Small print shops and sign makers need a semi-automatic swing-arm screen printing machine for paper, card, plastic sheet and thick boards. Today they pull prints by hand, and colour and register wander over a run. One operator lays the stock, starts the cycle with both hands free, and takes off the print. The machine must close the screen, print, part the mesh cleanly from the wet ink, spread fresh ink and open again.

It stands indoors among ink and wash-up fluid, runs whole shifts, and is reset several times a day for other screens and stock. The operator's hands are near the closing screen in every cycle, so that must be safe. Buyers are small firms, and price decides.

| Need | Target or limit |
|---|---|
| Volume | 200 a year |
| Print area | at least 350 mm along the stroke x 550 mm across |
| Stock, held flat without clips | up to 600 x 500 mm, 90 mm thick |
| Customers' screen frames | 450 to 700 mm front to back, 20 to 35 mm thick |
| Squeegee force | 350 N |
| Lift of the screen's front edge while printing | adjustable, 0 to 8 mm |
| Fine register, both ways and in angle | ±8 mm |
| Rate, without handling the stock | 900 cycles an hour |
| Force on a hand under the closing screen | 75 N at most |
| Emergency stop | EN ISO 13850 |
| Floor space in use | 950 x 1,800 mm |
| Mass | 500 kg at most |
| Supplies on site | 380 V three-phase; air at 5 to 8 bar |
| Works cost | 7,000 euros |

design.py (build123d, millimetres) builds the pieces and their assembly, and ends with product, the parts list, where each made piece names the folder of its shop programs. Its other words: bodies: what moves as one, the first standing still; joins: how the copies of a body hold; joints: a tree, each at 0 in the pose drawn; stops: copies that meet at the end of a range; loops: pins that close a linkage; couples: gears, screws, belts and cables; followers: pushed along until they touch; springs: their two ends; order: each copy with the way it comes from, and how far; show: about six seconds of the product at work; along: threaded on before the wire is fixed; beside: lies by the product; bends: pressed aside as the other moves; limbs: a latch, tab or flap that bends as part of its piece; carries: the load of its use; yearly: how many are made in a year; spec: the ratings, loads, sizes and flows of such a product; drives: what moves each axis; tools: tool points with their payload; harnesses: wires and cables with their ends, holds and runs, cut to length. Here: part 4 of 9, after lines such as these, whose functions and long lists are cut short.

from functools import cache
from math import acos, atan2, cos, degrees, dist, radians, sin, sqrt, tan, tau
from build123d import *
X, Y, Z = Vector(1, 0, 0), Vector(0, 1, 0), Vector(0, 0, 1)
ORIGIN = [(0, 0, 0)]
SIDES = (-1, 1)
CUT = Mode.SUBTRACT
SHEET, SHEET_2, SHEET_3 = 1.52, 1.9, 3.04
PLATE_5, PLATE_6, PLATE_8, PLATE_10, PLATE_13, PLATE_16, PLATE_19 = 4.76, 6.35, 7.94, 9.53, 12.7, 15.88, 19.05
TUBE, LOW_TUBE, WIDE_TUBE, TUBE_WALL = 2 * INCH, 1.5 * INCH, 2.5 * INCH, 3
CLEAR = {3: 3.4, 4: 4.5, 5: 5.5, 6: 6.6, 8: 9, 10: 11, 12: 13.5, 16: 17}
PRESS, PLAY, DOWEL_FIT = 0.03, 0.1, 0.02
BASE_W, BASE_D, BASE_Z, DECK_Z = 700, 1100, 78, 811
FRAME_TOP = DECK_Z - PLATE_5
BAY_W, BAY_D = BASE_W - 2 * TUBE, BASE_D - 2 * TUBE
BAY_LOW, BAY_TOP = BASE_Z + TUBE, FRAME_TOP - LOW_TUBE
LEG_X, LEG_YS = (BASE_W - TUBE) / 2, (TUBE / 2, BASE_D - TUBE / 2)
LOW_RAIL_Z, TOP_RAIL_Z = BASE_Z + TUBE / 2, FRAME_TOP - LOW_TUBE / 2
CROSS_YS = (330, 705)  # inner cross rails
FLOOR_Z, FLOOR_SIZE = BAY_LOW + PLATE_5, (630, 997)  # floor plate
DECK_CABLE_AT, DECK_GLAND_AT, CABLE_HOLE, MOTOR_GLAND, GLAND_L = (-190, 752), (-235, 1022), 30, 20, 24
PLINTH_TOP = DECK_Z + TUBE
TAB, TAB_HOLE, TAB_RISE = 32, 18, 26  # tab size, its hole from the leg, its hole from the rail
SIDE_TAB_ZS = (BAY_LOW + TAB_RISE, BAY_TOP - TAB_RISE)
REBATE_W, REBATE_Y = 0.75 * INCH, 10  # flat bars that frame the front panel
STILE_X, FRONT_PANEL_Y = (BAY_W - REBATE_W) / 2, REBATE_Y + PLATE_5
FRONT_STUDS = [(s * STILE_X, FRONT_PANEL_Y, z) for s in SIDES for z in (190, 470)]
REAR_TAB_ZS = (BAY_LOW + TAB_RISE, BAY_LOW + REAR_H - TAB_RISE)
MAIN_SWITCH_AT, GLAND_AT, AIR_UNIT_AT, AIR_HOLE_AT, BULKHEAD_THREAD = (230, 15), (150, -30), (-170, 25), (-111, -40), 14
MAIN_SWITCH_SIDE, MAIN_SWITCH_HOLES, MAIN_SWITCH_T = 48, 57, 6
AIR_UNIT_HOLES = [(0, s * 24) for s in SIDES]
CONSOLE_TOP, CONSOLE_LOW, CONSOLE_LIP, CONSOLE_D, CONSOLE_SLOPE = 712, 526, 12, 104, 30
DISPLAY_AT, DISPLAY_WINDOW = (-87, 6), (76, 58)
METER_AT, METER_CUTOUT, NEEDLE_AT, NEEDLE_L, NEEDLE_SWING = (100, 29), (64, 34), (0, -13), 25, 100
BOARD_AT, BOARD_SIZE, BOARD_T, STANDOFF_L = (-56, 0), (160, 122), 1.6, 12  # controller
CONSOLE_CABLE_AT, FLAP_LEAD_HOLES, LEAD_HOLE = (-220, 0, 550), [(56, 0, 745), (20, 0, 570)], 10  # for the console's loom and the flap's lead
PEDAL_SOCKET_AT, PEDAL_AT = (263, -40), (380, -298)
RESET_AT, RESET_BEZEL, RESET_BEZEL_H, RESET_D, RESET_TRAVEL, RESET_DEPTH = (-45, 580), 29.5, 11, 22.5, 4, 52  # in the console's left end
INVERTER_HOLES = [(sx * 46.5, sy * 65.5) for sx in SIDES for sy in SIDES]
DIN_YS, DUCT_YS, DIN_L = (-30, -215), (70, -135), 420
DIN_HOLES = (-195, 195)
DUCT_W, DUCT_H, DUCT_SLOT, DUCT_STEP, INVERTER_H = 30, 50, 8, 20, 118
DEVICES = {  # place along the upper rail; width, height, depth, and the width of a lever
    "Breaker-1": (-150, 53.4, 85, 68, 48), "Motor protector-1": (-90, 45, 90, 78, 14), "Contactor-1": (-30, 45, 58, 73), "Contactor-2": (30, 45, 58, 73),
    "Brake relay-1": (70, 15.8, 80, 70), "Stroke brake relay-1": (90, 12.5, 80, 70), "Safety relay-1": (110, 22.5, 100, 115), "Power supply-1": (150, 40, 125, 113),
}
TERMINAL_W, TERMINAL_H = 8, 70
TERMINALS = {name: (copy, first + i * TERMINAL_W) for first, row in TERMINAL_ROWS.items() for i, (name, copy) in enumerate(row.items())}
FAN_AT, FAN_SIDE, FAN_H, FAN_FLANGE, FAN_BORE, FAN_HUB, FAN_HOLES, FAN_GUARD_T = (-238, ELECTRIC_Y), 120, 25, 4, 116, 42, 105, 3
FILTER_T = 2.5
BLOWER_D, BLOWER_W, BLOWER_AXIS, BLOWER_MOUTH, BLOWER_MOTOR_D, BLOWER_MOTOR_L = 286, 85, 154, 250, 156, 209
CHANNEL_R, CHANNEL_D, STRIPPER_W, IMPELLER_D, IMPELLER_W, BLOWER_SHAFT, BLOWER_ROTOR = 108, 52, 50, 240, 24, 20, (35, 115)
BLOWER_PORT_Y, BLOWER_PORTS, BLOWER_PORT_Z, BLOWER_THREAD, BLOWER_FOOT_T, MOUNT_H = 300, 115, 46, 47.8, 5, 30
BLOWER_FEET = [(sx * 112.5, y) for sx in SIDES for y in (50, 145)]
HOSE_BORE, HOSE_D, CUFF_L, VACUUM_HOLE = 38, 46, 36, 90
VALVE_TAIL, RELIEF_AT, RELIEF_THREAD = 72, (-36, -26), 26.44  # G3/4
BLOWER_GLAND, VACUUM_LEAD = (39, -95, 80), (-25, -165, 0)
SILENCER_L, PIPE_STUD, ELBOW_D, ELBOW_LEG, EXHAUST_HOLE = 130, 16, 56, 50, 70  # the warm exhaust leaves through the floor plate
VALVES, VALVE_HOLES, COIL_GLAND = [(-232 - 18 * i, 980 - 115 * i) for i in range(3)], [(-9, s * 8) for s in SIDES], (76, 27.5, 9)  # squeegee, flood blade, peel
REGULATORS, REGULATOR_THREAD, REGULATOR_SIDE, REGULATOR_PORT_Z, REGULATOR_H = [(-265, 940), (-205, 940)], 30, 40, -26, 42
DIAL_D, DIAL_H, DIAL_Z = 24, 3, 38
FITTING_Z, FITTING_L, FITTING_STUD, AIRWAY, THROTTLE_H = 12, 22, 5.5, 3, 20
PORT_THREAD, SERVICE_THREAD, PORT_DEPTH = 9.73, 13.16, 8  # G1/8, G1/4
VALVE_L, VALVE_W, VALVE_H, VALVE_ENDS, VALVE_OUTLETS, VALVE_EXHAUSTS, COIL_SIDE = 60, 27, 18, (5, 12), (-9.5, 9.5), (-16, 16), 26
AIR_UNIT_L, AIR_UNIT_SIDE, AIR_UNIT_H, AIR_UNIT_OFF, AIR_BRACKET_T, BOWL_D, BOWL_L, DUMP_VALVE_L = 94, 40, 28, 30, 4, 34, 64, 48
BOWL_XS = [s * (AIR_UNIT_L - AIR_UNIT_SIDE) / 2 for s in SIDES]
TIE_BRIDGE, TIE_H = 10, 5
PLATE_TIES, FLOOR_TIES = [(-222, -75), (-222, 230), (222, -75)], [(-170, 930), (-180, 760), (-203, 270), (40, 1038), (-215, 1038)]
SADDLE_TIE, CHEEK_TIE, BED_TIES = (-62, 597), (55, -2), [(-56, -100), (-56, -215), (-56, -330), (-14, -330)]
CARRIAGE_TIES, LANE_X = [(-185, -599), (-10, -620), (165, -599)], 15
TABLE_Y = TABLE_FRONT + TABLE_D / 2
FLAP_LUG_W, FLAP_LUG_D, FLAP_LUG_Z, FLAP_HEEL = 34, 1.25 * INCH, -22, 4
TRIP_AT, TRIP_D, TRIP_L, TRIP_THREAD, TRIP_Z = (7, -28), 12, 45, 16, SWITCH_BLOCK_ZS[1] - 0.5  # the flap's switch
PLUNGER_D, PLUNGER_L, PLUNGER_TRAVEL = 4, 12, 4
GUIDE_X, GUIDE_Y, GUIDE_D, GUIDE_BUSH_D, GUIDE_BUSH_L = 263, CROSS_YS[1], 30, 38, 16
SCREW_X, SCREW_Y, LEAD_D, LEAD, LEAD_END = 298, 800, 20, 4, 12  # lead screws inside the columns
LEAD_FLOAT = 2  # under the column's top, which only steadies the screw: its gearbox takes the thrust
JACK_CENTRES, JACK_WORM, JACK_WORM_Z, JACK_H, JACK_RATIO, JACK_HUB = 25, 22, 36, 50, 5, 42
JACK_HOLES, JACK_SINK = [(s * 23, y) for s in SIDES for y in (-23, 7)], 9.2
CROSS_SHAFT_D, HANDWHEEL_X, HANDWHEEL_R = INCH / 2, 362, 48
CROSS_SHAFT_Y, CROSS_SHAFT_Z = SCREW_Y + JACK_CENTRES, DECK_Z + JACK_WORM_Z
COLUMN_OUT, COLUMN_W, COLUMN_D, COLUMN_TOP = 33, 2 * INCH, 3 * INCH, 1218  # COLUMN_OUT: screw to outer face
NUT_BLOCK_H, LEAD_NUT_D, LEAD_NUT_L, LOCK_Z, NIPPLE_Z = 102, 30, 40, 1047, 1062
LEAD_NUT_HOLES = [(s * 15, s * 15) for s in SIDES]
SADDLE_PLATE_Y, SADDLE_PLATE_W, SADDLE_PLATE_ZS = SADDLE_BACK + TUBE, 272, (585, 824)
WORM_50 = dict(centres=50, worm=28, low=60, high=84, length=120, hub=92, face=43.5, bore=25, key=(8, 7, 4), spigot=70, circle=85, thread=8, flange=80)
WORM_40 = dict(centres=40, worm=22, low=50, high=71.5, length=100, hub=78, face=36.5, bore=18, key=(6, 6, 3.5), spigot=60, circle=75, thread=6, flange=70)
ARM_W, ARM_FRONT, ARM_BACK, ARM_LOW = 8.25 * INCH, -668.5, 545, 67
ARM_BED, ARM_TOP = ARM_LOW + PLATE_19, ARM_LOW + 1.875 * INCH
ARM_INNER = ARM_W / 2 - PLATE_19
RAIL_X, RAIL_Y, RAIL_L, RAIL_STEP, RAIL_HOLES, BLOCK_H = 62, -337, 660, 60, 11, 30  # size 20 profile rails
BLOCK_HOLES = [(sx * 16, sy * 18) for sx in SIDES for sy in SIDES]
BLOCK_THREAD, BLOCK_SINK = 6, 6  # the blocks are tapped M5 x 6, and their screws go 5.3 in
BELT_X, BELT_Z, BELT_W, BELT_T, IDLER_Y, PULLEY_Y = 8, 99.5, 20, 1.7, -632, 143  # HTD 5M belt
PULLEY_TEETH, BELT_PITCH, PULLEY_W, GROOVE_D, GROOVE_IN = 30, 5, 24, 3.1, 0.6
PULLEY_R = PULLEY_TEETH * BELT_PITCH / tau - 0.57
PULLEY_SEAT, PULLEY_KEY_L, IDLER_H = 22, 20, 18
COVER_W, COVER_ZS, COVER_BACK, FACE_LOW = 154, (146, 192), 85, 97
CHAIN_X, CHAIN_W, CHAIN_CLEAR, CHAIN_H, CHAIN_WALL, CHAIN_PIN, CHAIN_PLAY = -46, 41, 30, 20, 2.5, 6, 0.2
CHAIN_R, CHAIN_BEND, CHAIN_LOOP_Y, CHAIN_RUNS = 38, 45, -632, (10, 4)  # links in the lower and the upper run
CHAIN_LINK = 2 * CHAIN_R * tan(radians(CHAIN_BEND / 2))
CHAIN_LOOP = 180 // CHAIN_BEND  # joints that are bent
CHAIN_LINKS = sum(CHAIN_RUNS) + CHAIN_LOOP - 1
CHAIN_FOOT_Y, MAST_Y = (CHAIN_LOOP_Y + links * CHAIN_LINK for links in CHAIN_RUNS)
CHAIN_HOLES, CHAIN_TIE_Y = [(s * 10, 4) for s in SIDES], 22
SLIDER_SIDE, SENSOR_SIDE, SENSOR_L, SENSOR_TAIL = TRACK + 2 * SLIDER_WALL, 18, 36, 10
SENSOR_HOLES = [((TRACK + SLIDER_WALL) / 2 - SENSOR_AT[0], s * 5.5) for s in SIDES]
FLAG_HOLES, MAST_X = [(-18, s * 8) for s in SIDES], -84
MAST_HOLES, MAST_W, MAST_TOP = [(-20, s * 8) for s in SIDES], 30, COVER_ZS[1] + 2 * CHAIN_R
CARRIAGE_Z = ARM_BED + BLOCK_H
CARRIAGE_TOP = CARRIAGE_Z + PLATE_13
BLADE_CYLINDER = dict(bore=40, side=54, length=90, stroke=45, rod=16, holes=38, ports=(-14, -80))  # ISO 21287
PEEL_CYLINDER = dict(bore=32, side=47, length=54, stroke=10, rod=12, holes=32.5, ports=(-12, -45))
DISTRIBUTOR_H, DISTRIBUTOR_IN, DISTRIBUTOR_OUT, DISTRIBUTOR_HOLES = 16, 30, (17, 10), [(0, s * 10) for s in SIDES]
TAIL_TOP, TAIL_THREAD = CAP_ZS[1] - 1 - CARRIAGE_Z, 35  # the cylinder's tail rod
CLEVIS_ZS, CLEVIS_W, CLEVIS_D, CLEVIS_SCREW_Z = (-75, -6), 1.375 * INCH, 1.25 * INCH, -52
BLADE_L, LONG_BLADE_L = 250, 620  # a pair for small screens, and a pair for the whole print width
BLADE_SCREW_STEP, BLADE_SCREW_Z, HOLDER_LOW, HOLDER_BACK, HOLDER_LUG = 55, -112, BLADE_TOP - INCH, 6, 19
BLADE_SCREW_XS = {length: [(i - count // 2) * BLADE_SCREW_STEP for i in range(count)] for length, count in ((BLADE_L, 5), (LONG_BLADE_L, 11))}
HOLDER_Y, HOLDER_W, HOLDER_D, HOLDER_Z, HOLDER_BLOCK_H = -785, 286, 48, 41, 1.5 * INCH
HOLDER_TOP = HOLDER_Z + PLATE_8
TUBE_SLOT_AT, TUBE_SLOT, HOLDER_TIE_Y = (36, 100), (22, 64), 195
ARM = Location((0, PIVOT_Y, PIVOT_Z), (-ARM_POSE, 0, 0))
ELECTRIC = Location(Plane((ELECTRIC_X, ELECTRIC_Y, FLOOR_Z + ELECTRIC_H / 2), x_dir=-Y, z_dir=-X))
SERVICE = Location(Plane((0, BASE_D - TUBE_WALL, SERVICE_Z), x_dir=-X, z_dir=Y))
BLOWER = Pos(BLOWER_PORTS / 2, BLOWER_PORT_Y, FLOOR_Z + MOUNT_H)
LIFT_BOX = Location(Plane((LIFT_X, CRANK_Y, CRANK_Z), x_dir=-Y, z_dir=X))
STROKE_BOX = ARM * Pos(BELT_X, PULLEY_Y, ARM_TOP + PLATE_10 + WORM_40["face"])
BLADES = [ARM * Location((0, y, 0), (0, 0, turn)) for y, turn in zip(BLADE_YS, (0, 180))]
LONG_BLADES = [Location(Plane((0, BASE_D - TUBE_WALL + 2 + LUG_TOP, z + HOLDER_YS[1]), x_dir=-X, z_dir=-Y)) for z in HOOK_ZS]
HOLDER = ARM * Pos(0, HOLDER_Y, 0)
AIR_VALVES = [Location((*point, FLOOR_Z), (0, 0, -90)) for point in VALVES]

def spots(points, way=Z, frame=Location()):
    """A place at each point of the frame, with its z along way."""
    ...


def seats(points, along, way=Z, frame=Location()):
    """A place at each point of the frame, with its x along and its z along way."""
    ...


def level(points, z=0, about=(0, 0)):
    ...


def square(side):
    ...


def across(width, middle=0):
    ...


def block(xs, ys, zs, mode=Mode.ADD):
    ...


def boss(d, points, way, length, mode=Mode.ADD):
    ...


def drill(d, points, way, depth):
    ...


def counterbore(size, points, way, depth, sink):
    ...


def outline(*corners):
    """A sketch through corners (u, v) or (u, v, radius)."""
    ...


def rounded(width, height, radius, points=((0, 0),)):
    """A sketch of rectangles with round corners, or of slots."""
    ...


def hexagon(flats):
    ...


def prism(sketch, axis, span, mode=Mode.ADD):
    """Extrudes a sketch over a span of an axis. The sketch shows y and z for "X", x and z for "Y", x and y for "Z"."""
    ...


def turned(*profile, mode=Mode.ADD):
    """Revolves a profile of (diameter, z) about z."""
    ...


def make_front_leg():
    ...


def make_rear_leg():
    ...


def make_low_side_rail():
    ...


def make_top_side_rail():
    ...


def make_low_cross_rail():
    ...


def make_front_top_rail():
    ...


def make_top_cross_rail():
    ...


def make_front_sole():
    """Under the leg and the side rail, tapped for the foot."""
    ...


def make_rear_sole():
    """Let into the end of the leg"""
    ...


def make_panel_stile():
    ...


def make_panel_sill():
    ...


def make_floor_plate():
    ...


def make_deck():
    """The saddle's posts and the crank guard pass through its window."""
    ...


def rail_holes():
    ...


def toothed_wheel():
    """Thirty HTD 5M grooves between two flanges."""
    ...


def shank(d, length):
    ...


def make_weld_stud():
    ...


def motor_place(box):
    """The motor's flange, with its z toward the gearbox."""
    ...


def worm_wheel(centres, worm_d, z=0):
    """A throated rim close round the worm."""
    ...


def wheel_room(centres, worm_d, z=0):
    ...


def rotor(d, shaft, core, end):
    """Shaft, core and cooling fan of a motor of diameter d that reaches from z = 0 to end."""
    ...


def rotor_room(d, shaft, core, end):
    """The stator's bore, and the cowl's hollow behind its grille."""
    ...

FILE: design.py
@cache
def make_jack_case():
    with BuildPart() as case:
        prism(rounded(60, 72, 4, [(0, 6)]), "Z", (0, JACK_H))
        drill(26.2, [(0, 0, 3)], Z, JACK_H)
        drill(JACK_WORM + 0.2, [(-30, JACK_CENTRES, JACK_WORM_Z)], X, 60)
        wheel_room(JACK_CENTRES, JACK_WORM, JACK_WORM_Z)
        counterbore(5, level(JACK_HOLES, JACK_H), -Z, JACK_H, JACK_SINK)
    return case.part


@cache
def make_jack_wheel():
    with BuildPart() as wheel:
        boss(26, [(0, 0, 3)], Z, JACK_H - 3)
        worm_wheel(JACK_CENTRES, JACK_WORM, JACK_WORM_Z)
        drill(LEAD_END, [(0, 0, JACK_H)], -Z, 42)
        block(across(LEAD_END), (LEAD_END / 2 - 1.5, LEAD_END / 2 + 1), (3, JACK_H - 6))
    return wheel.part


@cache
def make_jack_worm():
    with BuildPart() as worm:
        boss(JACK_WORM, [(-JACK_HUB, 0, 0)], X, 2 * JACK_HUB)
        drill(CROSS_SHAFT_D + PLAY / 2, [(-JACK_HUB, 0, 0)], X, 2 * JACK_HUB)
        drill(6, [(JACK_HUB - 6, 0, 0)], Z, 11)
    return worm.part


@cache
def make_lead_screw():
    top = COLUMN_TOP - DECK_Z - JACK_H - LEAD_FLOAT
    with BuildPart() as screw:
        turned((0, -40), (LEAD_END, -40), (LEAD_END, 0), (LEAD_D, 0), (LEAD_D, top), (LEAD_END, top), (LEAD_END, top + 20), (0, top + 20))
        block(across(LEAD_END), (LEAD_END / 2 - 1.5, LEAD_END), (-40, -5), CUT)
    return screw.part


@cache
def make_lead_nut():
    with BuildPart() as nut:
        boss(LEAD_NUT_D, ORIGIN, Z, LEAD_NUT_L)
        prism(rounded(44, 44, 6), "Z", (-8, 0))
        Hole(LEAD_D / 2 + 0.05)
        drill(CLEAR[5], LEAD_NUT_HOLES, -Z, 8)
    return nut.part


@cache
def make_guide_rod():
    with BuildPart() as rod:
        shank(GUIDE_D, COLUMN_TOP - PLINTH_TOP)
        drill(8, ORIGIN, -Z, 20)
    return rod.part


def rail_section(play=0):
    half = [(10 + play, -play), (10 + play, 7), (7.3 + play, 9), (7.3 + play, 11), (10 + play, 13), (10 + play, 17.5 + play)]
    return outline(*half, *((-x, z) for x, z in reversed(half)))


@cache
def make_rail():
    with BuildPart() as rail:
        prism(rail_section(), "Y", across(RAIL_L))
        drill(6, rail_holes(), Z, 9)
        drill(9.5, level(rail_holes(), 9), Z, 9)
    return rail.part


@cache
def make_rail_block():
    with BuildPart() as runner:
        block(across(44), across(50.5), (4.6, BLOCK_H))
        block(across(42), across(77.5), (4.6, BLOCK_H - 1))
        boss(6.5, [(0, 77.5 / 2, BLOCK_H - 6)], Y, 10)  # grease nipple
        prism(rail_section(0.05), "Y", across(80), CUT)
        drill(5, level(BLOCK_HOLES, BLOCK_H), -Z, BLOCK_THREAD)
    return runner.part


def make_drive_pulley():
    width, height, depth = WORM_40["key"]
    with BuildPart() as pulley:
        toothed_wheel()
        Hole(PULLEY_SEAT / 2)
        block(across(width), (depth - height - 0.3 - PULLEY_SEAT / 2, 0), across(PULLEY_W), CUT)
        drill(6, ORIGIN, Y, 2 * PULLEY_R)
    return pulley.part


def make_idler_pulley():
    with BuildPart() as pulley:
        toothed_wheel()
        Hole(11.05)
    return pulley.part


def make_belt():
    with BuildPart() as belt:
        for r, mode in ((PULLEY_R + BELT_T, Mode.ADD), (PULLEY_R, CUT)):
            prism(rounded(2 * r, PULLEY_Y - IDLER_Y + 2 * r, r), "Z", across(BELT_W), mode)
    return belt.part


@cache
def make_chain_link(inner):
    """From its first joint. The pins of an inner link turn in the plates of the outer links."""
    clear, high = CHAIN_CLEAR if inner else CHAIN_W - 2 * CHAIN_WALL, CHAIN_H - 2 * CHAIN_PLAY
    wide = CHAIN_W - 2 * (CHAIN_WALL + CHAIN_PLAY) if inner else CHAIN_W
    with BuildPart() as link:
        prism(rounded(CHAIN_LINK + high, high, high, [(-CHAIN_LINK / 2, 0)]), "X", across(wide))
        pins = [(-CHAIN_W / 2, y) for y in (0, -CHAIN_LINK)]
        if inner:
            boss(CHAIN_PIN - CHAIN_PLAY, pins, X, CHAIN_W)
        else:
            drill(CHAIN_PIN, pins, X, CHAIN_W)
        block(across(clear), across(4 * CHAIN_LINK), across(high), CUT)
        for s in SIDES:
            block(across(clear), across(11, -CHAIN_LINK / 2), across(CHAIN_WALL, s * (high - CHAIN_WALL) / 2))
        block(across(CHAIN_CLEAR - 2 * CHAIN_PLAY), across(CHAIN_LINK - 2, -CHAIN_LINK / 2), (-high / 2, CHAIN_WALL - high / 2))  # closed on the outside of the loop
    return link.part


@cache
def make_chain_end():
    front, back = -(CHAIN_LINK + CHAIN_H) / 2, MAST_W / 2
    with BuildPart() as end:
        prism(outline((front, 0, 9.5), (back, 0), (back, CHAIN_H, 6), (front, CHAIN_H, 9.5)), "X", across(CHAIN_W))
        block(across(CHAIN_W - 2 * CHAIN_WALL), (front, back), (0, CHAIN_H), CUT)
        block(across(CHAIN_W), (-4, back), (0, CHAIN_WALL))
        block(across(8), (back - 4, back + 14), (CHAIN_WALL, TIE_H))  # tongue for a tie
        drill(CHAIN_PIN, [(-CHAIN_W / 2, -CHAIN_LINK / 2, CHAIN_H / 2)], X, CHAIN_W)
        drill(CLEAR[4], CHAIN_HOLES, Z, CHAIN_WALL)
    return end.part


# Bought air and vacuum parts


def piston_room(size):
    """The bore's ends, from the mounting face."""
    return across(size["stroke"] + 14, -size["length"] / 2)


def make_cylinder(size, through):
    low, top = piston_room(size)
    with BuildPart() as barrel:
        with BuildSketch():
            RectangleRounded(size["side"], size["side"], 5)
            with GridLocations(16, size["side"], 2, 2):
                Rectangle(4, 6, mode=CUT)  # sensor grooves
        extrude(amount=-size["length"])
        drill(size["bore"], [(0, 0, low)], Z, top - low)
        drill(size["rod"] + PLAY, ORIGIN, -Z, size["length"] if through else -top)
        drill(6, square(size["holes"]), -Z, 16)
        for z in size["ports"]:
            drill(PORT_THREAD, [(size["side"] / 2, 0, z)], -X, 6)
            drill(AIRWAY, [(size["rod"] / 2 + 2, 0, z)], X, size["side"])
        drill(AIRWAY, [(size["rod"] / 2 + 4, 0, size["ports"][0])], -Z, size["ports"][0] - size["ports"][1])  # from each port to its end of the bore
    return barrel.part


@cache
def make_blade_piston():
    top, low = piston_room(BLADE_CYLINDER)[1], CLEVIS_ZS[1] - CARRIAGE_Z
    with BuildPart() as piston:
        boss(12, [(0, 0, low - 20)], Z, TAIL_TOP - low + 20)
        boss(BLADE_CYLINDER["rod"], [(0, 0, low)], Z, TAIL_TOP - TAIL_THREAD - low)
        boss(BLADE_CYLINDER["bore"] - PLAY, [(0, 0, top)], -Z, 14)
    return piston.part

def make_peel_piston():
    low = piston_room(PEEL_CYLINDER)[0]
    with BuildPart() as piston:
        boss(PEEL_CYLINDER["rod"], [(0, 0, low)], Z, PLATE_8 - low)
        boss(PEEL_CYLINDER["bore"] - PLAY, [(0, 0, low)], Z, 14)
        drill(6, [(0, 0, PLATE_8)], -Z, 14)
    return piston.part


def push_in(tube, ways=(Y,)):
    """The sockets of a swivel fitting, and the passages from them to its thread."""
    for way in ways:
        boss(tube + 5, [(0, 0, FITTING_Z)], way, FITTING_L)
        drill(tube, [Z * FITTING_Z + way * FITTING_L], -way, 14)
        drill(tube - 1.5, [(0, 0, FITTING_Z)], way, FITTING_L)
    drill(5, [(0, 0, -FITTING_STUD)], Z, FITTING_STUD + FITTING_Z + 3)


@cache
def make_speed_valve():
    with BuildPart() as valve:
        turned((0, -FITTING_STUD), (PORT_THREAD, -FITTING_STUD), (PORT_THREAD, 0), (14, 0), (14, THROTTLE_H), (0, THROTTLE_H))
        push_in(4)
        Hole(4 / 2)
    return valve.part


@cache
def make_speed_valve_needle():
    """With its lock nut."""
    with BuildPart() as needle:
        turned((0, FITTING_Z), (4, FITTING_Z + 5), (4, 33), (9, 33), (9, 38), (0, 38))
        prism(hexagon(8), "Z", (THROTTLE_H, THROTTLE_H + 4))
    return needle.part


@cache
def make_air_elbow(tube, thread=PORT_THREAD, tee=False):
    with BuildPart() as elbow:
        turned((0, -FITTING_STUD), (thread, -FITTING_STUD), (thread, 0), (thread + 4, 0), (thread + 4, 21, 3), (0, 21))
        push_in(tube, (Y, -Y) if tee else (Y,))
    return elbow.part


@cache
def make_valve_silencer():
    with BuildPart() as silencer:
        shank(PORT_THREAD, FITTING_STUD)
        prism(hexagon(13), "Z", (0, 4))
    return silencer.part


def make_air_inlet():
    with BuildPart() as plug:
        turned((0, -FITTING_STUD), (SERVICE_THREAD, -FITTING_STUD), (SERVICE_THREAD, 0), (12, 0), (12, 13), (9.5, 14), (9.5, 17), (12, 18), (12, 20), (10, 21), (10, 27), (0, 27))
        prism(hexagon(17), "Z", (0, 6))
        Hole(3.6)
    return plug.part


def make_dump_valve():
    """Its sleeve slides to shut off the supply and vent the machine."""
    with BuildPart() as valve:
        turned((0, -FITTING_STUD), (SERVICE_THREAD, -FITTING_STUD), (SERVICE_THREAD, 0), (16, 0), (16, 7), (26, 7, 1), (26, 30, 1), (16, 30), (16, DUMP_VALVE_L), (0, DUMP_VALVE_L))
        for span in ((0, 6), (DUMP_VALVE_L - 11, DUMP_VALVE_L)):
            prism(hexagon(19), "Z", span)
        Hole(3.6)
        drill(SERVICE_THREAD, [(0, 0, DUMP_VALVE_L)], -Z, 9)
    return valve.part


@cache
def make_distributor():
    """One 6 mm tube goes in on top; a 4 mm tube leaves on each side."""
    x, z = DISTRIBUTOR_OUT
    with BuildPart() as body:
        prism(rounded(22, 29, 3), "Z", (0, DISTRIBUTOR_H))
        boss(11, ORIGIN, Z, DISTRIBUTOR_IN)
        boss(9, [(-x, 0, z)], X, 2 * x)
        drill(4, [(-x, 0, z)], X, 2 * x)
        drill(6, [(0, 0, z)], Z, DISTRIBUTOR_IN)
        drill(CLEAR[4], DISTRIBUTOR_HOLES, Z, DISTRIBUTOR_H)
    return body.part


@cache
def make_regulator():
    with BuildPart() as regulator:
        block(across(REGULATOR_SIDE), across(REGULATOR_SIDE), (-REGULATOR_H, 0))
        turned((0, 0), (REGULATOR_THREAD, 0), (REGULATOR_THREAD, 14), (27, 14), (27, REGULATOR_H, 1.5), (0, REGULATOR_H))
        drill(DIAL_D, [(0, 0, DIAL_Z)], Z, DIAL_H)  # the gauge lies behind the knob's rim
        drill(DIAL_D - 2, [(0, 0, DIAL_Z)], Z, REGULATOR_H)
        for s in SIDES:
            drill(PORT_THREAD, [(0, s * REGULATOR_SIDE / 2, REGULATOR_PORT_Z)], Y * -s, PORT_DEPTH)
        drill(AIRWAY, [(0, -REGULATOR_SIDE / 2, REGULATOR_PORT_Z)], Y, REGULATOR_SIDE)
    return regulator.part


@cache
def make_gauge(d, high):
    with BuildPart() as gauge:
        boss(d, ORIGIN, Z, high)
        drill(0.9 * d, [(0, 0, high)], -Z, 1)
        with Locations((0, 0, high - 1)):
            Box(0.3 * d, 0.8, 1, align=(Align.MIN, Align.CENTER, Align.CENTER), rotation=(0, 0, 225))
            with PolarLocations(0.38 * d, 11, -45, 270, endpoint=True):
                Box(0.08 * d, 0.5, 0.4, mode=CUT)
    return gauge.part


def make_air_unit():
    """The heads of the filter-regulator and the lubricator, on their bracket."""
    with BuildPart() as heads:
        prism(rounded(AIR_UNIT_SIDE, AIR_UNIT_SIDE, 4, [(x, AIR_UNIT_OFF) for x in BOWL_XS]), "Y", across(AIR_UNIT_H))
        block(across(AIR_UNIT_L - 2 * AIR_UNIT_SIDE), across(AIR_UNIT_H - 4), (0, AIR_UNIT_OFF + 14))
        prism(rounded(13, 2 * AIR_UNIT_HOLES[1][1] + 13, 3), "Z", (0, AIR_BRACKET_T))
        boss(16, [(BOWL_XS[1], 0, AIR_UNIT_OFF)], Y, 36)  # drip dome
        drill(CLEAR[5], AIR_UNIT_HOLES, Z, AIR_BRACKET_T)
        drill(7, [(-AIR_UNIT_L / 2, 0, AIR_UNIT_OFF)], X, AIR_UNIT_L)
        for s in SIDES:
            drill(SERVICE_THREAD, [(s * AIR_UNIT_L / 2, 0, AIR_UNIT_OFF)], X * -s, PORT_DEPTH)
    return heads.part


@cache
def make_air_unit_bowl():
    with BuildPart() as bowl:
        turned((BOWL_D - 6, 0), (BOWL_D, 0), (BOWL_D, BOWL_L, 11), (8, BOWL_L), (8, BOWL_L + 10), (0, BOWL_L + 10), (0, BOWL_L - 3), (BOWL_D - 6, BOWL_L - 3, 8))
    return bowl.part


def make_air_unit_knob():
    with BuildPart() as knob:
        turned((0, 0), (32, 0), (32, 6), (24, 10), (24, 26), (28, 26), (28, 54, 2), (0, 54))
        with Locations((0, 0, 42)), PolarLocations(15.5, 8):
            Cylinder(3, 28, mode=CUT)
    return knob.part


@cache
def make_air_valve():
    """Its passages are drawn as the spool stands at rest: supply to the second outlet, and the first to its exhaust."""
    with BuildPart() as body:
        prism(rounded(VALVE_W, VALVE_H, 1, [(0, VALVE_H / 2)]), "X", across(VALVE_L))
        drill(CLEAR[3], [(y, x) for x, y in VALVE_HOLES], Z, VALVE_H)
        for s, xs in zip(SIDES, ((0, *VALVE_EXHAUSTS), VALVE_OUTLETS)):
            mouths = [(x, s * VALVE_W / 2, VALVE_H / 2) for x in xs]
            drill(PORT_THREAD, mouths, Y * -s, PORT_DEPTH)
            drill(AIRWAY, mouths, Y * -s, VALVE_W / 2)
        for start, end in ((VALVE_EXHAUSTS[0], VALVE_OUTLETS[0]), (0, VALVE_OUTLETS[1])):
            drill(7, [(start - AIRWAY, 0, VALVE_H / 2)], X, end - start + 2 * AIRWAY)
    return body.part


@cache
def make_air_valve_ends():
    with BuildPart() as ends:
        for s, length in zip(SIDES, VALVE_ENDS):
            prism(rounded(VALVE_W - 1, VALVE_H - 1, 1, [(0, VALVE_H / 2)]), "X", (s * VALVE_L / 2, s * (VALVE_L / 2 + length)))
        boss(5, [((VALVE_L + VALVE_ENDS[1]) / 2, 0, VALVE_H / 2)], Y, VALVE_W / 2 + 1.5)  # switches it by hand
    return ends.part


@cache
def make_air_valve_coil():
    start, top = VALVE_L / 2 + VALVE_ENDS[1], VALVE_W / 2 - 1
    with BuildPart() as coil:
        block((start + 0.2, start + COIL_SIDE), (top - COIL_SIDE, top), across(VALVE_H - 0.4, VALVE_H / 2))
        block((start + 1, start + COIL_SIDE), (top, top + COIL_SIDE), across(VALVE_H - 2, VALVE_H / 2))  # plug
        chamfer(coil.edges().filter_by(Axis.Y), 0.8)
        boss(13, [COIL_GLAND], -X, COIL_SIDE)
        boss(12.2, [(start + 1, top - COIL_SIDE / 2, VALVE_H / 2)], X, COIL_SIDE + 3)  # the nut that holds the coil
        drill(5, [(start + COIL_SIDE / 2, top + COIL_SIDE, VALVE_H / 2)], -Y, 1.5)  # the plug's screw
    return coil.part


def make_blower_housing():
    """The side channel leads round from port to port, and the stripper shuts the short way. Each port has a sieve."""
    mouths = [(s * BLOWER_PORTS / 2, BLOWER_MOUTH, BLOWER_PORT_Z) for s in SIDES]
    feet = [(x, BLOWER_MOUTH - y) for x, y in BLOWER_FEET]
    (left, back), (right, front) = feet[0], feet[-1]
    with BuildPart(mode=Mode.PRIVATE) as channel:
        with Locations(IMPELLER):
            Torus(CHANNEL_R, CHANNEL_D / 2)
        block(across(STRIPPER_W), (0, BLOWER_W), (0, BLOWER_AXIS), CUT)
    with BuildPart() as housing:
        boss(BLOWER_D, [(0, 0, BLOWER_AXIS)], Y, BLOWER_W)
        fillet(housing.edges().filter_by(GeomType.CIRCLE), 25)
        drill(0.55 * BLOWER_D, [(0, 0, BLOWER_AXIS)], Y, 6)  # dished cover
        boss(0.25 * BLOWER_D, [(0, 0, BLOWER_AXIS)], Y, 6)  # bearing cap
        boss(64, mouths, -Y, BLOWER_MOUTH - 0.4 * BLOWER_W)  # silencers
        block((left - 15, right + 15), (front - 15, back + 15), (0, BLOWER_FOOT_T))
        block(across(BLOWER_PORTS), (front, back), (0, 30))
        drill(12, feet, Z, BLOWER_FOOT_T)
        drill(BLOWER_THREAD, mouths, -Y, 18)
        with Locations(*spots(mouths, -Y)), GridLocations(12, 12, 3, 3):
            Box(9, 9, 50, mode=CUT)
        drill(48, [(x, y - 20, z) for x, y, z in mouths], -Y, BLOWER_MOUTH - BLOWER_W - 20)
        drill(HOSE_BORE, [(x, BLOWER_W, z) for x, _, z in mouths], -Y, 28)
        add(channel.part, mode=CUT)
        with Locations(IMPELLER):
            Cylinder(IMPELLER_D / 2 + 0.5, IMPELLER_W + 1, mode=CUT)
        drill(BLOWER_SHAFT + 2 * PLAY, [(0, BLOWER_W, BLOWER_AXIS)], -Y, BLOWER_W / 2)
    return housing.part


def make_blower_motor():
    d, length = BLOWER_MOTOR_D, BLOWER_MOTOR_L
    with BuildPart() as motor:
        with BuildSketch():
            Circle(0.44 * d)
            with PolarLocations(0.45 * d, 24, 7.5):
                Rectangle(12, 3)
        extrude(amount=0.7 * length)
        turned((0, 0.7 * length), (d - 3, 0.7 * length), (d - 3, length, 14), (0, length))  # fan cowl
        block(across(d / 2), (-0.75 * d, -0.4 * d), across(0.45 * length, BLOWER_GLAND[2]))  # terminal box
        boss(19, [BLOWER_GLAND], X, GLAND_L)
        rotor_room(d, BLOWER_SHAFT, BLOWER_ROTOR, length)
    return motor.part


def make_blower_impeller():
    """On the motor's shaft."""
    span = across(IMPELLER_W, -BLOWER_W / 2)
    with BuildPart() as impeller:
        with BuildSketch(Plane.XY.offset(span[0])):
            Circle(CHANNEL_R - CHANNEL_D / 2)
            for turn in range(0, 180, 10):
                Rectangle(IMPELLER_D, 2, rotation=turn)
        extrude(amount=IMPELLER_W)
        boss(BLOWER_SHAFT, ORIGIN, -Z, BLOWER_W / 2)
        rotor(BLOWER_MOTOR_D, BLOWER_SHAFT, BLOWER_ROTOR, BLOWER_MOTOR_L)
    return impeller.part


def make_vacuum_valve():
    """Joins the table to the blower, or vents it. Its side port is always open to the blower."""
    y = TABLE_Y - BLOWER_PORT_Y
    with BuildPart() as valve:
        boss(BLOWER_THREAD, [(0, 16, 0)], -Y, 16 - y)
        block(across(64), across(70, y), across(64))
        boss(HOSE_BORE, [(0, y, 0)], Z, VALVE_TAIL)
        boss(HOSE_BORE + 1.5, [(0, y, VALVE_TAIL - 9)], Z, 4)
        boss(50, [(0, y, 0)], -Y, 95)
        boss(34, [RELIEF_AT], X, -RELIEF_AT[0])
        drill(32, [(0, 16, 0)], -Y, 32 - y)
        drill(30, [(0, y, 0)], Z, VALVE_TAIL)
        drill(20, [RELIEF_AT], X, -RELIEF_AT[0])
        drill(RELIEF_THREAD, [RELIEF_AT], X, 14)
    return valve.part


def make_relief_valve():
    """Lets air in while the table is covered or shut off, which keeps the blower cool."""
    with BuildPart() as valve:
        turned((0, 30), (20, 30), (20, -11), (RELIEF_THREAD, -11), (RELIEF_THREAD, 0), (34, 0), (34, 56), (20, 60), (20, 72), (0, 72))
        prism(hexagon(36), "Z", (0, 10))
    return valve.part


def make_silencer():
    with BuildPart() as silencer:
        turned((HOSE_BORE, -PIPE_STUD), (BLOWER_THREAD, -PIPE_STUD), (BLOWER_THREAD, 0), (56, 0), (56, 12), (70, 12, 3), (70, SILENCER_L, 6), (HOSE_BORE, SILENCER_L))
        drill(BLOWER_THREAD, [(0, 0, SILENCER_L)], -Z, PIPE_STUD + 2)
    return silencer.part


def make_exhaust_elbow():
    corner = [(0, 0, ELBOW_LEG)]
    with BuildPart() as elbow:
        turned((0, -PIPE_STUD), (BLOWER_THREAD, -PIPE_STUD), (BLOWER_THREAD, 0), (ELBOW_D, 0), (ELBOW_D, ELBOW_LEG + ELBOW_D / 2 + 2, 3), (0, ELBOW_LEG + ELBOW_D / 2 + 2))
        boss(ELBOW_D - 4, corner, -Y, ELBOW_LEG)
        drill(HOSE_BORE, [(0, 0, -PIPE_STUD)], Z, PIPE_STUD + ELBOW_LEG + HOSE_BORE / 2 + 3)
        drill(HOSE_BORE + 4, corner, -Y, ELBOW_LEG)
    return elbow.part


@cache
def make_hose_clip():
    with BuildPart() as clip:
        Cylinder(HOSE_D / 2 + 0.7, 9)
        boss(9, [(HOSE_D / 2 + 4, -10, 0)], Y, 20)
        Hole(HOSE_D / 2)
    return clip.part


def make_bulkhead_union():
    """Push-in for 6 mm tube at both ends."""
    with BuildPart() as union:
        turned((6, -24), (BULKHEAD_THREAD, -24), (BULKHEAD_THREAD, 0), (12, 0), (12, 14), (6, 14), (6, -3), (4, -3), (4, -7), (6, -7))
        prism(hexagon(17), "Z", (0, 5))
        drill(6, ORIGIN, Z, 5)
    return union.part


# Bought electrical parts


@cache
def make_inverter():
    with BuildPart() as inverter:
        block(across(105), across(143), (0, 4))
        prism(rounded(105, INVERTER_H, 4), "Z", (0, 155))
        block(across(60), (0, 48), (155, 158))
        block(across(48), (28, 44), (157, 158), CUT)  # display
        boss(8, [(x, 13, 155) for x in (-21, -7, 7, 21)], Z, 4)  # keys
        with Locations((0, 0, 30)), GridLocations(10, 0, 9, 1):
            Box(6, INVERTER_H, 44, mode=CUT)
        drill(5, INVERTER_HOLES, Z, 4)
    return inverter.part


@cache
def make_din_rail():
    half = [(12.5, 1), (12.5, 7.5), (17.5, 7.5), (17.5, 6.5), (13.5, 6.5), (13.5, 0)]
    with BuildPart() as rail:
        prism(outline(*half, *((-y, z) for y, z in reversed(half))), "X", across(DIN_L))
        drill(CLEAR[4], [(x, 0) for x in DIN_HOLES], Z, 1)
    return rail.part


@cache
def make_din_device(width, height, depth, lever=0):
    with BuildPart() as device:
        block(across(width), across(height), (4, 7.5 + 0.7 * depth))
        block(across(width), across(min(45, height - 16)), (8, 7.5 + depth))
        if lever:
            prism(outline((-5, depth), (5, depth), (11, depth + 17, 2), (6, depth + 19, 2)), "X", across(lever))
        poles = max(1, round(width / 16))
        with Locations((0, 0, 7.5 + 0.7 * depth)), GridLocations(width / poles, height - 8, poles, 2):
            Cylinder(2.5, 8, mode=CUT)  # wells of the terminal screws
        prism(outline((-17.6, 7.5), (-17.6, 6.45), (-16.9, 6.45), (-17.8, 4), (17.8, 4), (16.9, 6.45), (17.6, 6.45), (17.6, 7.5)), "X", across(width), CUT)
    return device.part


@cache
def make_duct():
    with BuildPart() as duct:
        block(across(DIN_L), across(DUCT_W), (0, DUCT_H))
        block(across(DIN_L), across(DUCT_W + 1), (DUCT_H - 2, DUCT_H))
        block(across(DIN_L), across(DUCT_W - 3), (1.5, DUCT_H), CUT)
        with Locations((0, 0, DUCT_H - 18)), GridLocations(DUCT_STEP, 0, 20, 1):
            Box(DUCT_SLOT, DUCT_W + 2, 36, mode=CUT)
        drill(CLEAR[4], [(x, 0) for x in DIN_HOLES], Z, 1.5)
    return duct.part


@cache
def make_duct_lid():
    with BuildPart() as lid:
        block(across(DIN_L), across(33.6), (45, 51.2))
        half = [(15.6, 50), (15.6, 47.95), (15.05, 47.95), (15.8, 45)]
        prism(outline(*half, *((-y, z) for y, z in reversed(half))), "X", across(DIN_L), CUT)
    return lid.part


def make_fan_frame():
    with BuildPart() as frame:
        for z in (0, FAN_H - FAN_FLANGE):
            prism(rounded(FAN_SIDE, FAN_SIDE, 6), "Z", (z, z + FAN_FLANGE))
        boss(FAN_SIDE - 0.5, ORIGIN, Z, FAN_H)
        boss(8, square(FAN_HOLES), Z, FAN_H)
        drill(FAN_BORE, ORIGIN, Z, FAN_H)
        drill(CLEAR[4], square(FAN_HOLES), Z, FAN_H)
        for sizes in ((FAN_BORE + 2, 4), (4, FAN_BORE + 2)):
            block(*map(across, sizes), (FAN_H - 3, FAN_H))
        turned((0, 6), (20, 6), (20, FAN_H - 3), (FAN_HUB, FAN_H - 3), (FAN_HUB, FAN_H), (0, FAN_H))
    return frame.part


def make_fan_filter():
    """Clings under the floor plate, over the tips of the fan's screws."""
    with BuildPart() as frame:
        prism(rounded(FAN_SIDE, FAN_SIDE, 6), "Z", (-FILTER_T, 0))
        drill(FAN_BORE, ORIGIN, -Z, FILTER_T - 1)  # the mesh
        drill(6, square(FAN_HOLES), -Z, FILTER_T)
    return frame.part


def make_fan_guard():
    with BuildPart() as guard:
        with BuildSketch():
            for r in range(FAN_BORE // 2, 10, -8):
                Circle(r + 1)
                Circle(r - 1, mode=CUT)
            for turn in (45, -45):
                Rectangle(FAN_HOLES * sqrt(2), 3, rotation=turn)
            with Locations(*square(FAN_HOLES)):
                Circle(5)
                Circle(CLEAR[4] / 2, mode=CUT)
        extrude(amount=FAN_GUARD_T)
    return guard.part


def make_fan_rotor():
    with BuildPart() as wheel:
        boss(FAN_HUB, [(0, 0, 2)], Z, FAN_H - 5 - PLAY)
        with Locations((0, 0, 12)), PolarLocations(37, 7):
            Box(37, 24, 1.5, rotation=(40, 0, 0))
        drill(20 + PLAY, [(0, 0, 6 - PLAY)], Z, FAN_H)
    return wheel.part


def make_main_switch():
    """Goes in from outside. A padlock passes through its lug and the handle."""
    with BuildPart() as switch:
        prism(rounded(MAIN_SWITCH_SIDE, MAIN_SWITCH_SIDE, 5), "Z", (-65, 0))
        prism(rounded(68, 68, 5), "Z", (0, MAIN_SWITCH_T))
        block((22.5, 30), (5.5, 10), (0, 24))
        drill(5, [(26, 0, 19)], Y, 10)
        drill(CLEAR[4], square(MAIN_SWITCH_HOLES), Z, MAIN_SWITCH_T)
        drill(6 + PLAY, [(0, 0, -20)], Z, 20 + MAIN_SWITCH_T)
    return switch.part


def make_main_switch_handle():
    with BuildPart() as handle:
        turned((0, -20), (6, -20), (6, MAIN_SWITCH_T + 0.2), (42, MAIN_SWITCH_T + 0.2), (42, 14, 2), (0, 14))
        prism(rounded(52, 10, 4, [(5, 0)]), "Z", (12, 34))
        drill(5, [(26, -5, 19)], Y, 10)
    return handle.part


@cache
def make_gland(thread, cable):
    with BuildPart() as gland:
        turned((0, -10), (thread, -10), (thread, 0), (thread + 2, 0), (thread + 2, GLAND_L, 4), (0, GLAND_L))
        prism(hexagon(thread + 4), "Z", (0, 5))
        Hole(cable / 2)
    return gland.part


def tie_bridge():
    block(across(8, TIE_BRIDGE), across(10), (0, TIE_H))
    block(across(5, TIE_BRIDGE), across(10), (1.6, TIE_H - 1.4), CUT)


@cache
def make_tie_mount():
    with BuildPart() as mount:
        prism(rounded(20, 10, 2, [(TIE_BRIDGE / 2, 0)]), "Z", (0, 1.6))
        tie_bridge()
        Hole(CLEAR[4] / 2)
    return mount.part


@cache
def make_tie_pad():
    with BuildPart() as pad:
        prism(rounded(19, 19, 2, [(TIE_BRIDGE, 0)]), "Z", (0, 1.6))
        tie_bridge()
    return pad.part


@cache
def make_stroke_sensor():
    with BuildPart() as sensor:
        prism(rounded(SENSOR_SIDE, SENSOR_SIDE, 1), "X", (-SENSOR_L, 0))
        boss(7, ORIGIN, -X, SENSOR_L + SENSOR_TAIL)
        with Locations(*SENSOR_HOLES):
            Hole(3.2 / 2)
    return sensor.part


def make_flap_switch():
    with BuildPart() as body:
        shank(TRIP_D, TRIP_L)
        drill(PLUNGER_D + PLAY, ORIGIN, -Z, TRIP_Z - FLAP_LUG_Z + PLUNGER_L + PLUNGER_TRAVEL)
    return body.part


def make_flap_plunger():
    with BuildPart() as plunger:
        turned((0, 0), (PLUNGER_D, 0, 1.5), (PLUNGER_D, -PLUNGER_L), (0, -PLUNGER_L))
    return plunger.part


def make_display():
    with BuildPart() as display:
        block(across(DISPLAY_WINDOW[0] + 6), across(DISPLAY_WINDOW[1] + 8), (-STANDOFF_L, -SHEET_2 - 0.3))
        block(across(DISPLAY_WINDOW[0] - 1), across(DISPLAY_WINDOW[1] - 1), (-STANDOFF_L, -0.5))
    return display.part


def make_meter():
    width, height = (size - 0.4 for size in METER_CUTOUT)
    with BuildPart() as meter:
        prism(rounded(width + 8, height + 8, 1.5), "Z", (0, 5))
        block(across(width - 4), across(height - 4), (4, 5), CUT)
        block(across(width), across(height), (3.4, 4), CUT)
        block(across(width), across(height), (-34, 0))
        prism(outline((-width / 2 - 0.8, -SHEET_2), (-width / 2, -10), (width / 2, -10), (width / 2 + 0.8, -SHEET_2)), "Y", across(10))  # spring catches
        drill(3, [(*NEEDLE_AT, 4)], -Z, 8)
    return meter.part


def make_meter_dial():
    with BuildPart() as dial:
        block(*(across(size - 0.4) for size in METER_CUTOUT), (3.4, 4))
        with Locations((*NEEDLE_AT, 4)), PolarLocations(NEEDLE_L - 2, 11, 90 - NEEDLE_SWING / 2, NEEDLE_SWING, endpoint=True):
            Box(4, 0.5, 0.4, mode=CUT)
        drill(3, [(*NEEDLE_AT, 4)], -Z, 8)
    return dial.part


def make_meter_needle():
    with BuildPart() as needle:
        boss(3, [(0, 0, 0.8)], -Z, 8.8)
        block(across(0.7), (0, NEEDLE_L), (0.3, 0.8))
    return needle.part


@cache
def make_potentiometer():
    with BuildPart() as pot:
        turned((0, -10), (17, -10), (17, 0), (7, 0), (7, 6.5), (6.1, 6.5), (6.1, -5), (0, -5))
    return pot.part


@cache
def make_speed_knob():
    with BuildPart() as knob:
        turned((14, 0), (24, 0), (24, 3), (20, 4), (18, 16, 1.5), (14, 16), (14, 15.5), (0, 15.5), (0, 12), (6, 12), (6, 4.5), (14, 4.5))
    return knob.part


@cache
def make_speed_knob_cap():
    with BuildPart() as cap:
        boss(14, [(0, 0, 16)], -Z, 0.5)
    return cap.part


def make_stop_body():
    with BuildPart() as body:
        turned((0, -44), (21, -44), (21, -14), (22, -14), (22, 0), (32, 0), (32, 12), (16.1, 12), (16.1, -4), (0, -4))
    return body.part


def make_stop_button():
    with BuildPart() as button:
        turned((0, 0), (16, 0), (16, 17), (40, 17), (40, 28, 4), (0, 30))
    return button.part


def make_reset_barrel():
    bore = RESET_D + 3 * PLAY
    with BuildPart() as barrel:
        turned((0, -18), (22, -18), (22, 0), (RESET_BEZEL, 0), (RESET_BEZEL, RESET_BEZEL_H - 2), (RESET_BEZEL - 4, RESET_BEZEL_H), (bore, RESET_BEZEL_H), (bore, 1), (0, 1))
    return barrel.part


def make_reset_button():
    with BuildPart() as button:
        turned((0, 1 + RESET_TRAVEL), (RESET_D, 1 + RESET_TRAVEL), (RESET_D, RESET_BEZEL_H, 0.8), (0, RESET_BEZEL_H))
    return button.part


def make_reset_contact():
    """Its collar clips on the barrel."""
    with BuildPart() as contact:
        prism(rounded(30, 40, 2), "Z", (-24, -14))
        drill(22, [(0, 0, -14)], -Z, 4)
        block(across(10), across(38), (-RESET_DEPTH, -24))
    return contact.part


def make_pedal_socket():
    with BuildPart() as socket:
        turned((0, -10), (16, -10), (16, 0), (19, 0), (19, 2), (16, 2), (16, 8), (0, 8))
    return socket.part


def make_pedal_plug():
    with BuildPart() as plug:
        turned((16, 2.5), (19, 2.5), (19, 13), (15, 13), (15, 40), (10, 48), (8, 56), (0, 56), (0, 8), (16, 8))
    return plug.part


def make_pedal_base():
    with BuildPart() as base:
        prism(outline((-42, 0), (46, 0), (46, 22), (20, 22), (-42, 10)), "X", across(65))
        boss(5, [(-36, 32, 15)], X, 72)
    return base.part


def make_pedal_tread():
    with BuildPart() as tread:
        prism(outline((-47, 7), (42, 7), (42, 31, 5), (0, 31, 60), (-47, 23, 5)), "X", across(70))
        fillet([edge for edge in tread.edges() if abs(edge.center().X) > 1 and edge.center().Z > 8], 4)
        prism(outline((-45, 7), (42, 7), (42, 29), (0, 29, 58), (-45, 21.3, 3)), "X", across(65.4), CUT)
        drill(5.1, [(-36, 32, 15)], X, 72)
    return tread.part


# Places of the motors, fittings, blade screws, chain links and tie mounts


def valve_ports(valve, xs, side, along=X):
    return seats([(x, side * VALVE_W / 2, VALVE_H / 2) for x in xs], along, Y * side, valve)


def blade_screws(i, y):
    """Those of the short blade, then those of the long one."""
    return [place for blade, length in ((BLADES[i], BLADE_L), (LONG_BLADES[i], LONG_BLADE_L)) for place in spots([(x, y, BLADE_SCREW_Z) for x in BLADE_SCREW_XS[length]], -Y, blade)]


def chain_bends(rolled=0):
    """The bend at each link's first joint, once the loop has rolled back by so many links."""
    first = CHAIN_RUNS[0] - rolled
    return [CHAIN_BEND * max(0, min(1, i + 1 - first, first + CHAIN_LOOP - i)) for i in range(CHAIN_LINKS)]


def chain_places(rolled=0):
    places = [Pos(CHAIN_X, CHAIN_FOOT_Y + CHAIN_LINK / 2, COVER_ZS[1] + CHAIN_H / 2)]
    for bend in chain_bends(rolled):
        places.append(places[-1] * Location((0, -CHAIN_LINK, 0), (-bend, 0, 0)))
    return places[1:]


LIFT_MOTOR_AT, STROKE_MOTOR_AT = LIFT_BOX * motor_place(WORM_50), STROKE_BOX * motor_place(WORM_40)
BLOWER_AT = BLOWER * Location((0, BLOWER_MOUTH, 0), (0, 0, 180))
IMPELLER, BLOWER_MOTOR = (Location((0, y, BLOWER_AXIS), (-90, 0, 0)) for y in (BLOWER_W / 2, BLOWER_W))
MAIN_SWITCH, PEDAL_SOCKET = SERVICE * Pos(*MAIN_SWITCH_AT), Location((*PEDAL_SOCKET_AT, CONSOLE_LOW), (180, 0, 0))
AIR_UNIT = SERVICE * Pos(*AIR_UNIT_AT)
DUMP_VALVE, SERVICE_ELBOW = (seats([(s * AIR_UNIT_L / 2, 0, AIR_UNIT_OFF)], Y, X * s, AIR_UNIT)[0] for s in SIDES)
AIR_INLET = DUMP_VALVE * Pos(0, 0, DUMP_VALVE_L)
*SUPPLY_TEES, SUPPLY_ELBOW = (valve_ports(valve, [0], -1, Z)[0] for valve in AIR_VALVES)
*BLADE_OUTLETS, PEEL_OUTLETS = (valve_ports(valve, VALVE_OUTLETS, 1, -X) for valve in AIR_VALVES)
DOWN_OUTLETS, UP_OUTLETS = zip(*BLADE_OUTLETS)
REGULATOR_OUTS, REGULATOR_INS = (seats(level(REGULATORS, FRAME_TOP + REGULATOR_PORT_Z, (0, s * REGULATOR_SIDE / 2)), X * s, Y * s) for s in SIDES)
PEEL_THROTTLES = [HOLDER * Location((PEEL_CYLINDER["side"] / 2, 0, HOLDER_Z + z), (0, 90, 0)) for z in PEEL_CYLINDER["ports"]]
LINKS = [ARM * place for place in chain_places()]
CHAIN_ENDS = [ARM * Pos(CHAIN_X, CHAIN_FOOT_Y, COVER_ZS[1]), ARM * Pos(CHAIN_X, MAST_Y, MAST_TOP)]
TIE_MOUNTS = seats(PLATE_TIES, Y, Z, ELECTRIC) + seats(level(FLOOR_TIES[:3], FLOOR_Z), Y) + seats(level(FLOOR_TIES[3:], FLOOR_Z), X)  # 1 to 8
TIE_MOUNTS += seats([(SADDLE_TIE[0], SADDLE_PLATE_Y, SADDLE_TIE[1])], Z, -Y) + seats([(-ARM_INNER, *CHEEK_TIE)], Z, X, ARM)  # 9, 10
TIE_MOUNTS += seats(level(BED_TIES, ARM_LOW), Y, -Z, ARM) + seats(level(CARRIAGE_TIES, CARRIAGE_TOP), X, Z, ARM)  # 11 to 17
TIE_PADS = seats([(x, -36, CONSOLE_LOW + SHEET) for x in (-185, 170)], X) + seats([(FLAP_LEAD_HOLES[1][0], 0, 650)], Z, Y)  # 1 to 3
TIE_PADS += seats(level([(CHAIN_X, -90), (CHAIN_X, -235), (LANE_X, -210), (LANE_X, -405)], COVER_ZS[1]), Y, Z, ARM)  # 4 to 7
TIE_PADS += seats([(MAST_X - SHEET_3, MAST_Y - TIE_BRIDGE, MAST_TOP - 25)], Y, -X, ARM)  # 8
TIE_PADS += seats([(TUBE_SLOT_AT[0], HOLDER_TIE_Y, HOLDER_TOP)], Y, Z, HOLDER)  # 9
TIE_PADS += seats([(80, -44, CONSOLE_LOW + SHEET)], X) + seats([(FLAP_LEAD_HOLES[1][0], 0, 600)], Z, Y) + seats([(95, -612, CARRIAGE_TOP)], X, Z, ARM)  # 10 to 12


if __name__ == "__main__":
    carriage, bed = ARM * Pos(0, 0, CARRIAGE_TOP), ARM * Pos(0, 0, ARM_BED)
    bridge, peel = ARM * Pos(0, PULLEY_Y, ARM_TOP), HOLDER * Pos(0, 0, HOLDER_Z)
    rails = [bed * Pos(s * RAIL_X, RAIL_Y, 0) for s in SIDES]
    jacks = [Pos(s * SCREW_X, SCREW_Y, DECK_Z) for s in SIDES]
    cross_shaft = Pos(0, CROSS_SHAFT_Y, CROSS_SHAFT_Z)
    eye = Location(Plane((0, 0, 0), x_dir=Y, z_dir=-Z))
    device = {copy: ELECTRIC * Pos(x, DIN_YS[0]) * make_din_device(*size) for copy, (x, *size) in DEVICES.items()}
    terminals = {kind: [ELECTRIC * Pos(x, DIN_YS[1]) * make_din_device(TERMINAL_W - PLAY, TERMINAL_H, depth) for copy, x in TERMINALS.values() if copy.startswith(kind)]
                 for kind, depth in (("Earth", 40), ("Terminal", 48), ("Sensor", 56), ("Motor", 64))}
    panel_screws = [Location(Plane((s * BASE_W / 2, BASE_D / 2 + e * (BAY_D / 2 - TAB_HOLE), z), x_dir=Y * -e, z_dir=X * s)) for s in SIDES for e in SIDES for z in SIDE_TAB_ZS]
    panel_screws += [Location(Plane((s * (BAY_W / 2 - TAB_HOLE), BASE_D, z), x_dir=X * -s, z_dir=Y)) for s in SIDES for z in REAR_TAB_ZS]
    panel_screws = [place * Pos(0, 0, -TUBE_WALL) for place in panel_screws]

    assembly = Compound(children=[
        *[Pos(s * LEG_X, LEG_YS[0], BASE_Z) * make_front_leg() for s in SIDES],  # Front leg
        *[Pos(s * LEG_X, LEG_YS[1], BASE_Z) * make_rear_leg() for s in SIDES],  # Rear leg
        *[Pos(s * LEG_X, BASE_D / 2, LOW_RAIL_Z) * make_low_side_rail() for s in SIDES],  # Low side rail
        *[Pos(s * LEG_X, BASE_D / 2, TOP_RAIL_Z) * make_top_side_rail() for s in SIDES],  # Top side rail
        *[Pos(0, y, LOW_RAIL_Z) * make_low_cross_rail() for y in (*CROSS_YS, *LEG_YS)],  # Low cross rail
        *[Pos(0, y, TOP_RAIL_Z) * make_top_cross_rail() for y in (*CROSS_YS, LEG_YS[1])],  # Top cross rail
        Pos(0, LEG_YS[0], TOP_RAIL_Z) * make_front_top_rail(),  # Front top rail-1
        *[Pos(s * LEG_X, LEG_YS[0], BASE_Z) * make_front_sole() for s in SIDES],  # Front sole
        *[Pos(s * LEG_X, LEG_YS[1], BASE_Z) * make_rear_sole() for s in SIDES],  # Rear sole
        *[Pos(s * STILE_X, REBATE_Y, BAY_LOW) * make_panel_stile() for s in SIDES],  # Panel stile
        Pos(0, REBATE_Y, BAY_LOW) * make_panel_sill(),  # Panel sill-1
        *[place * make_weld_stud() for place in spots(FRONT_STUDS, Y)],  # Panel stud
        Pos(0, BASE_D / 2, BAY_LOW) * make_floor_plate(),  # Floor plate-1
        Pos(0, 0, FRAME_TOP) * make_deck(),  # Deck-1
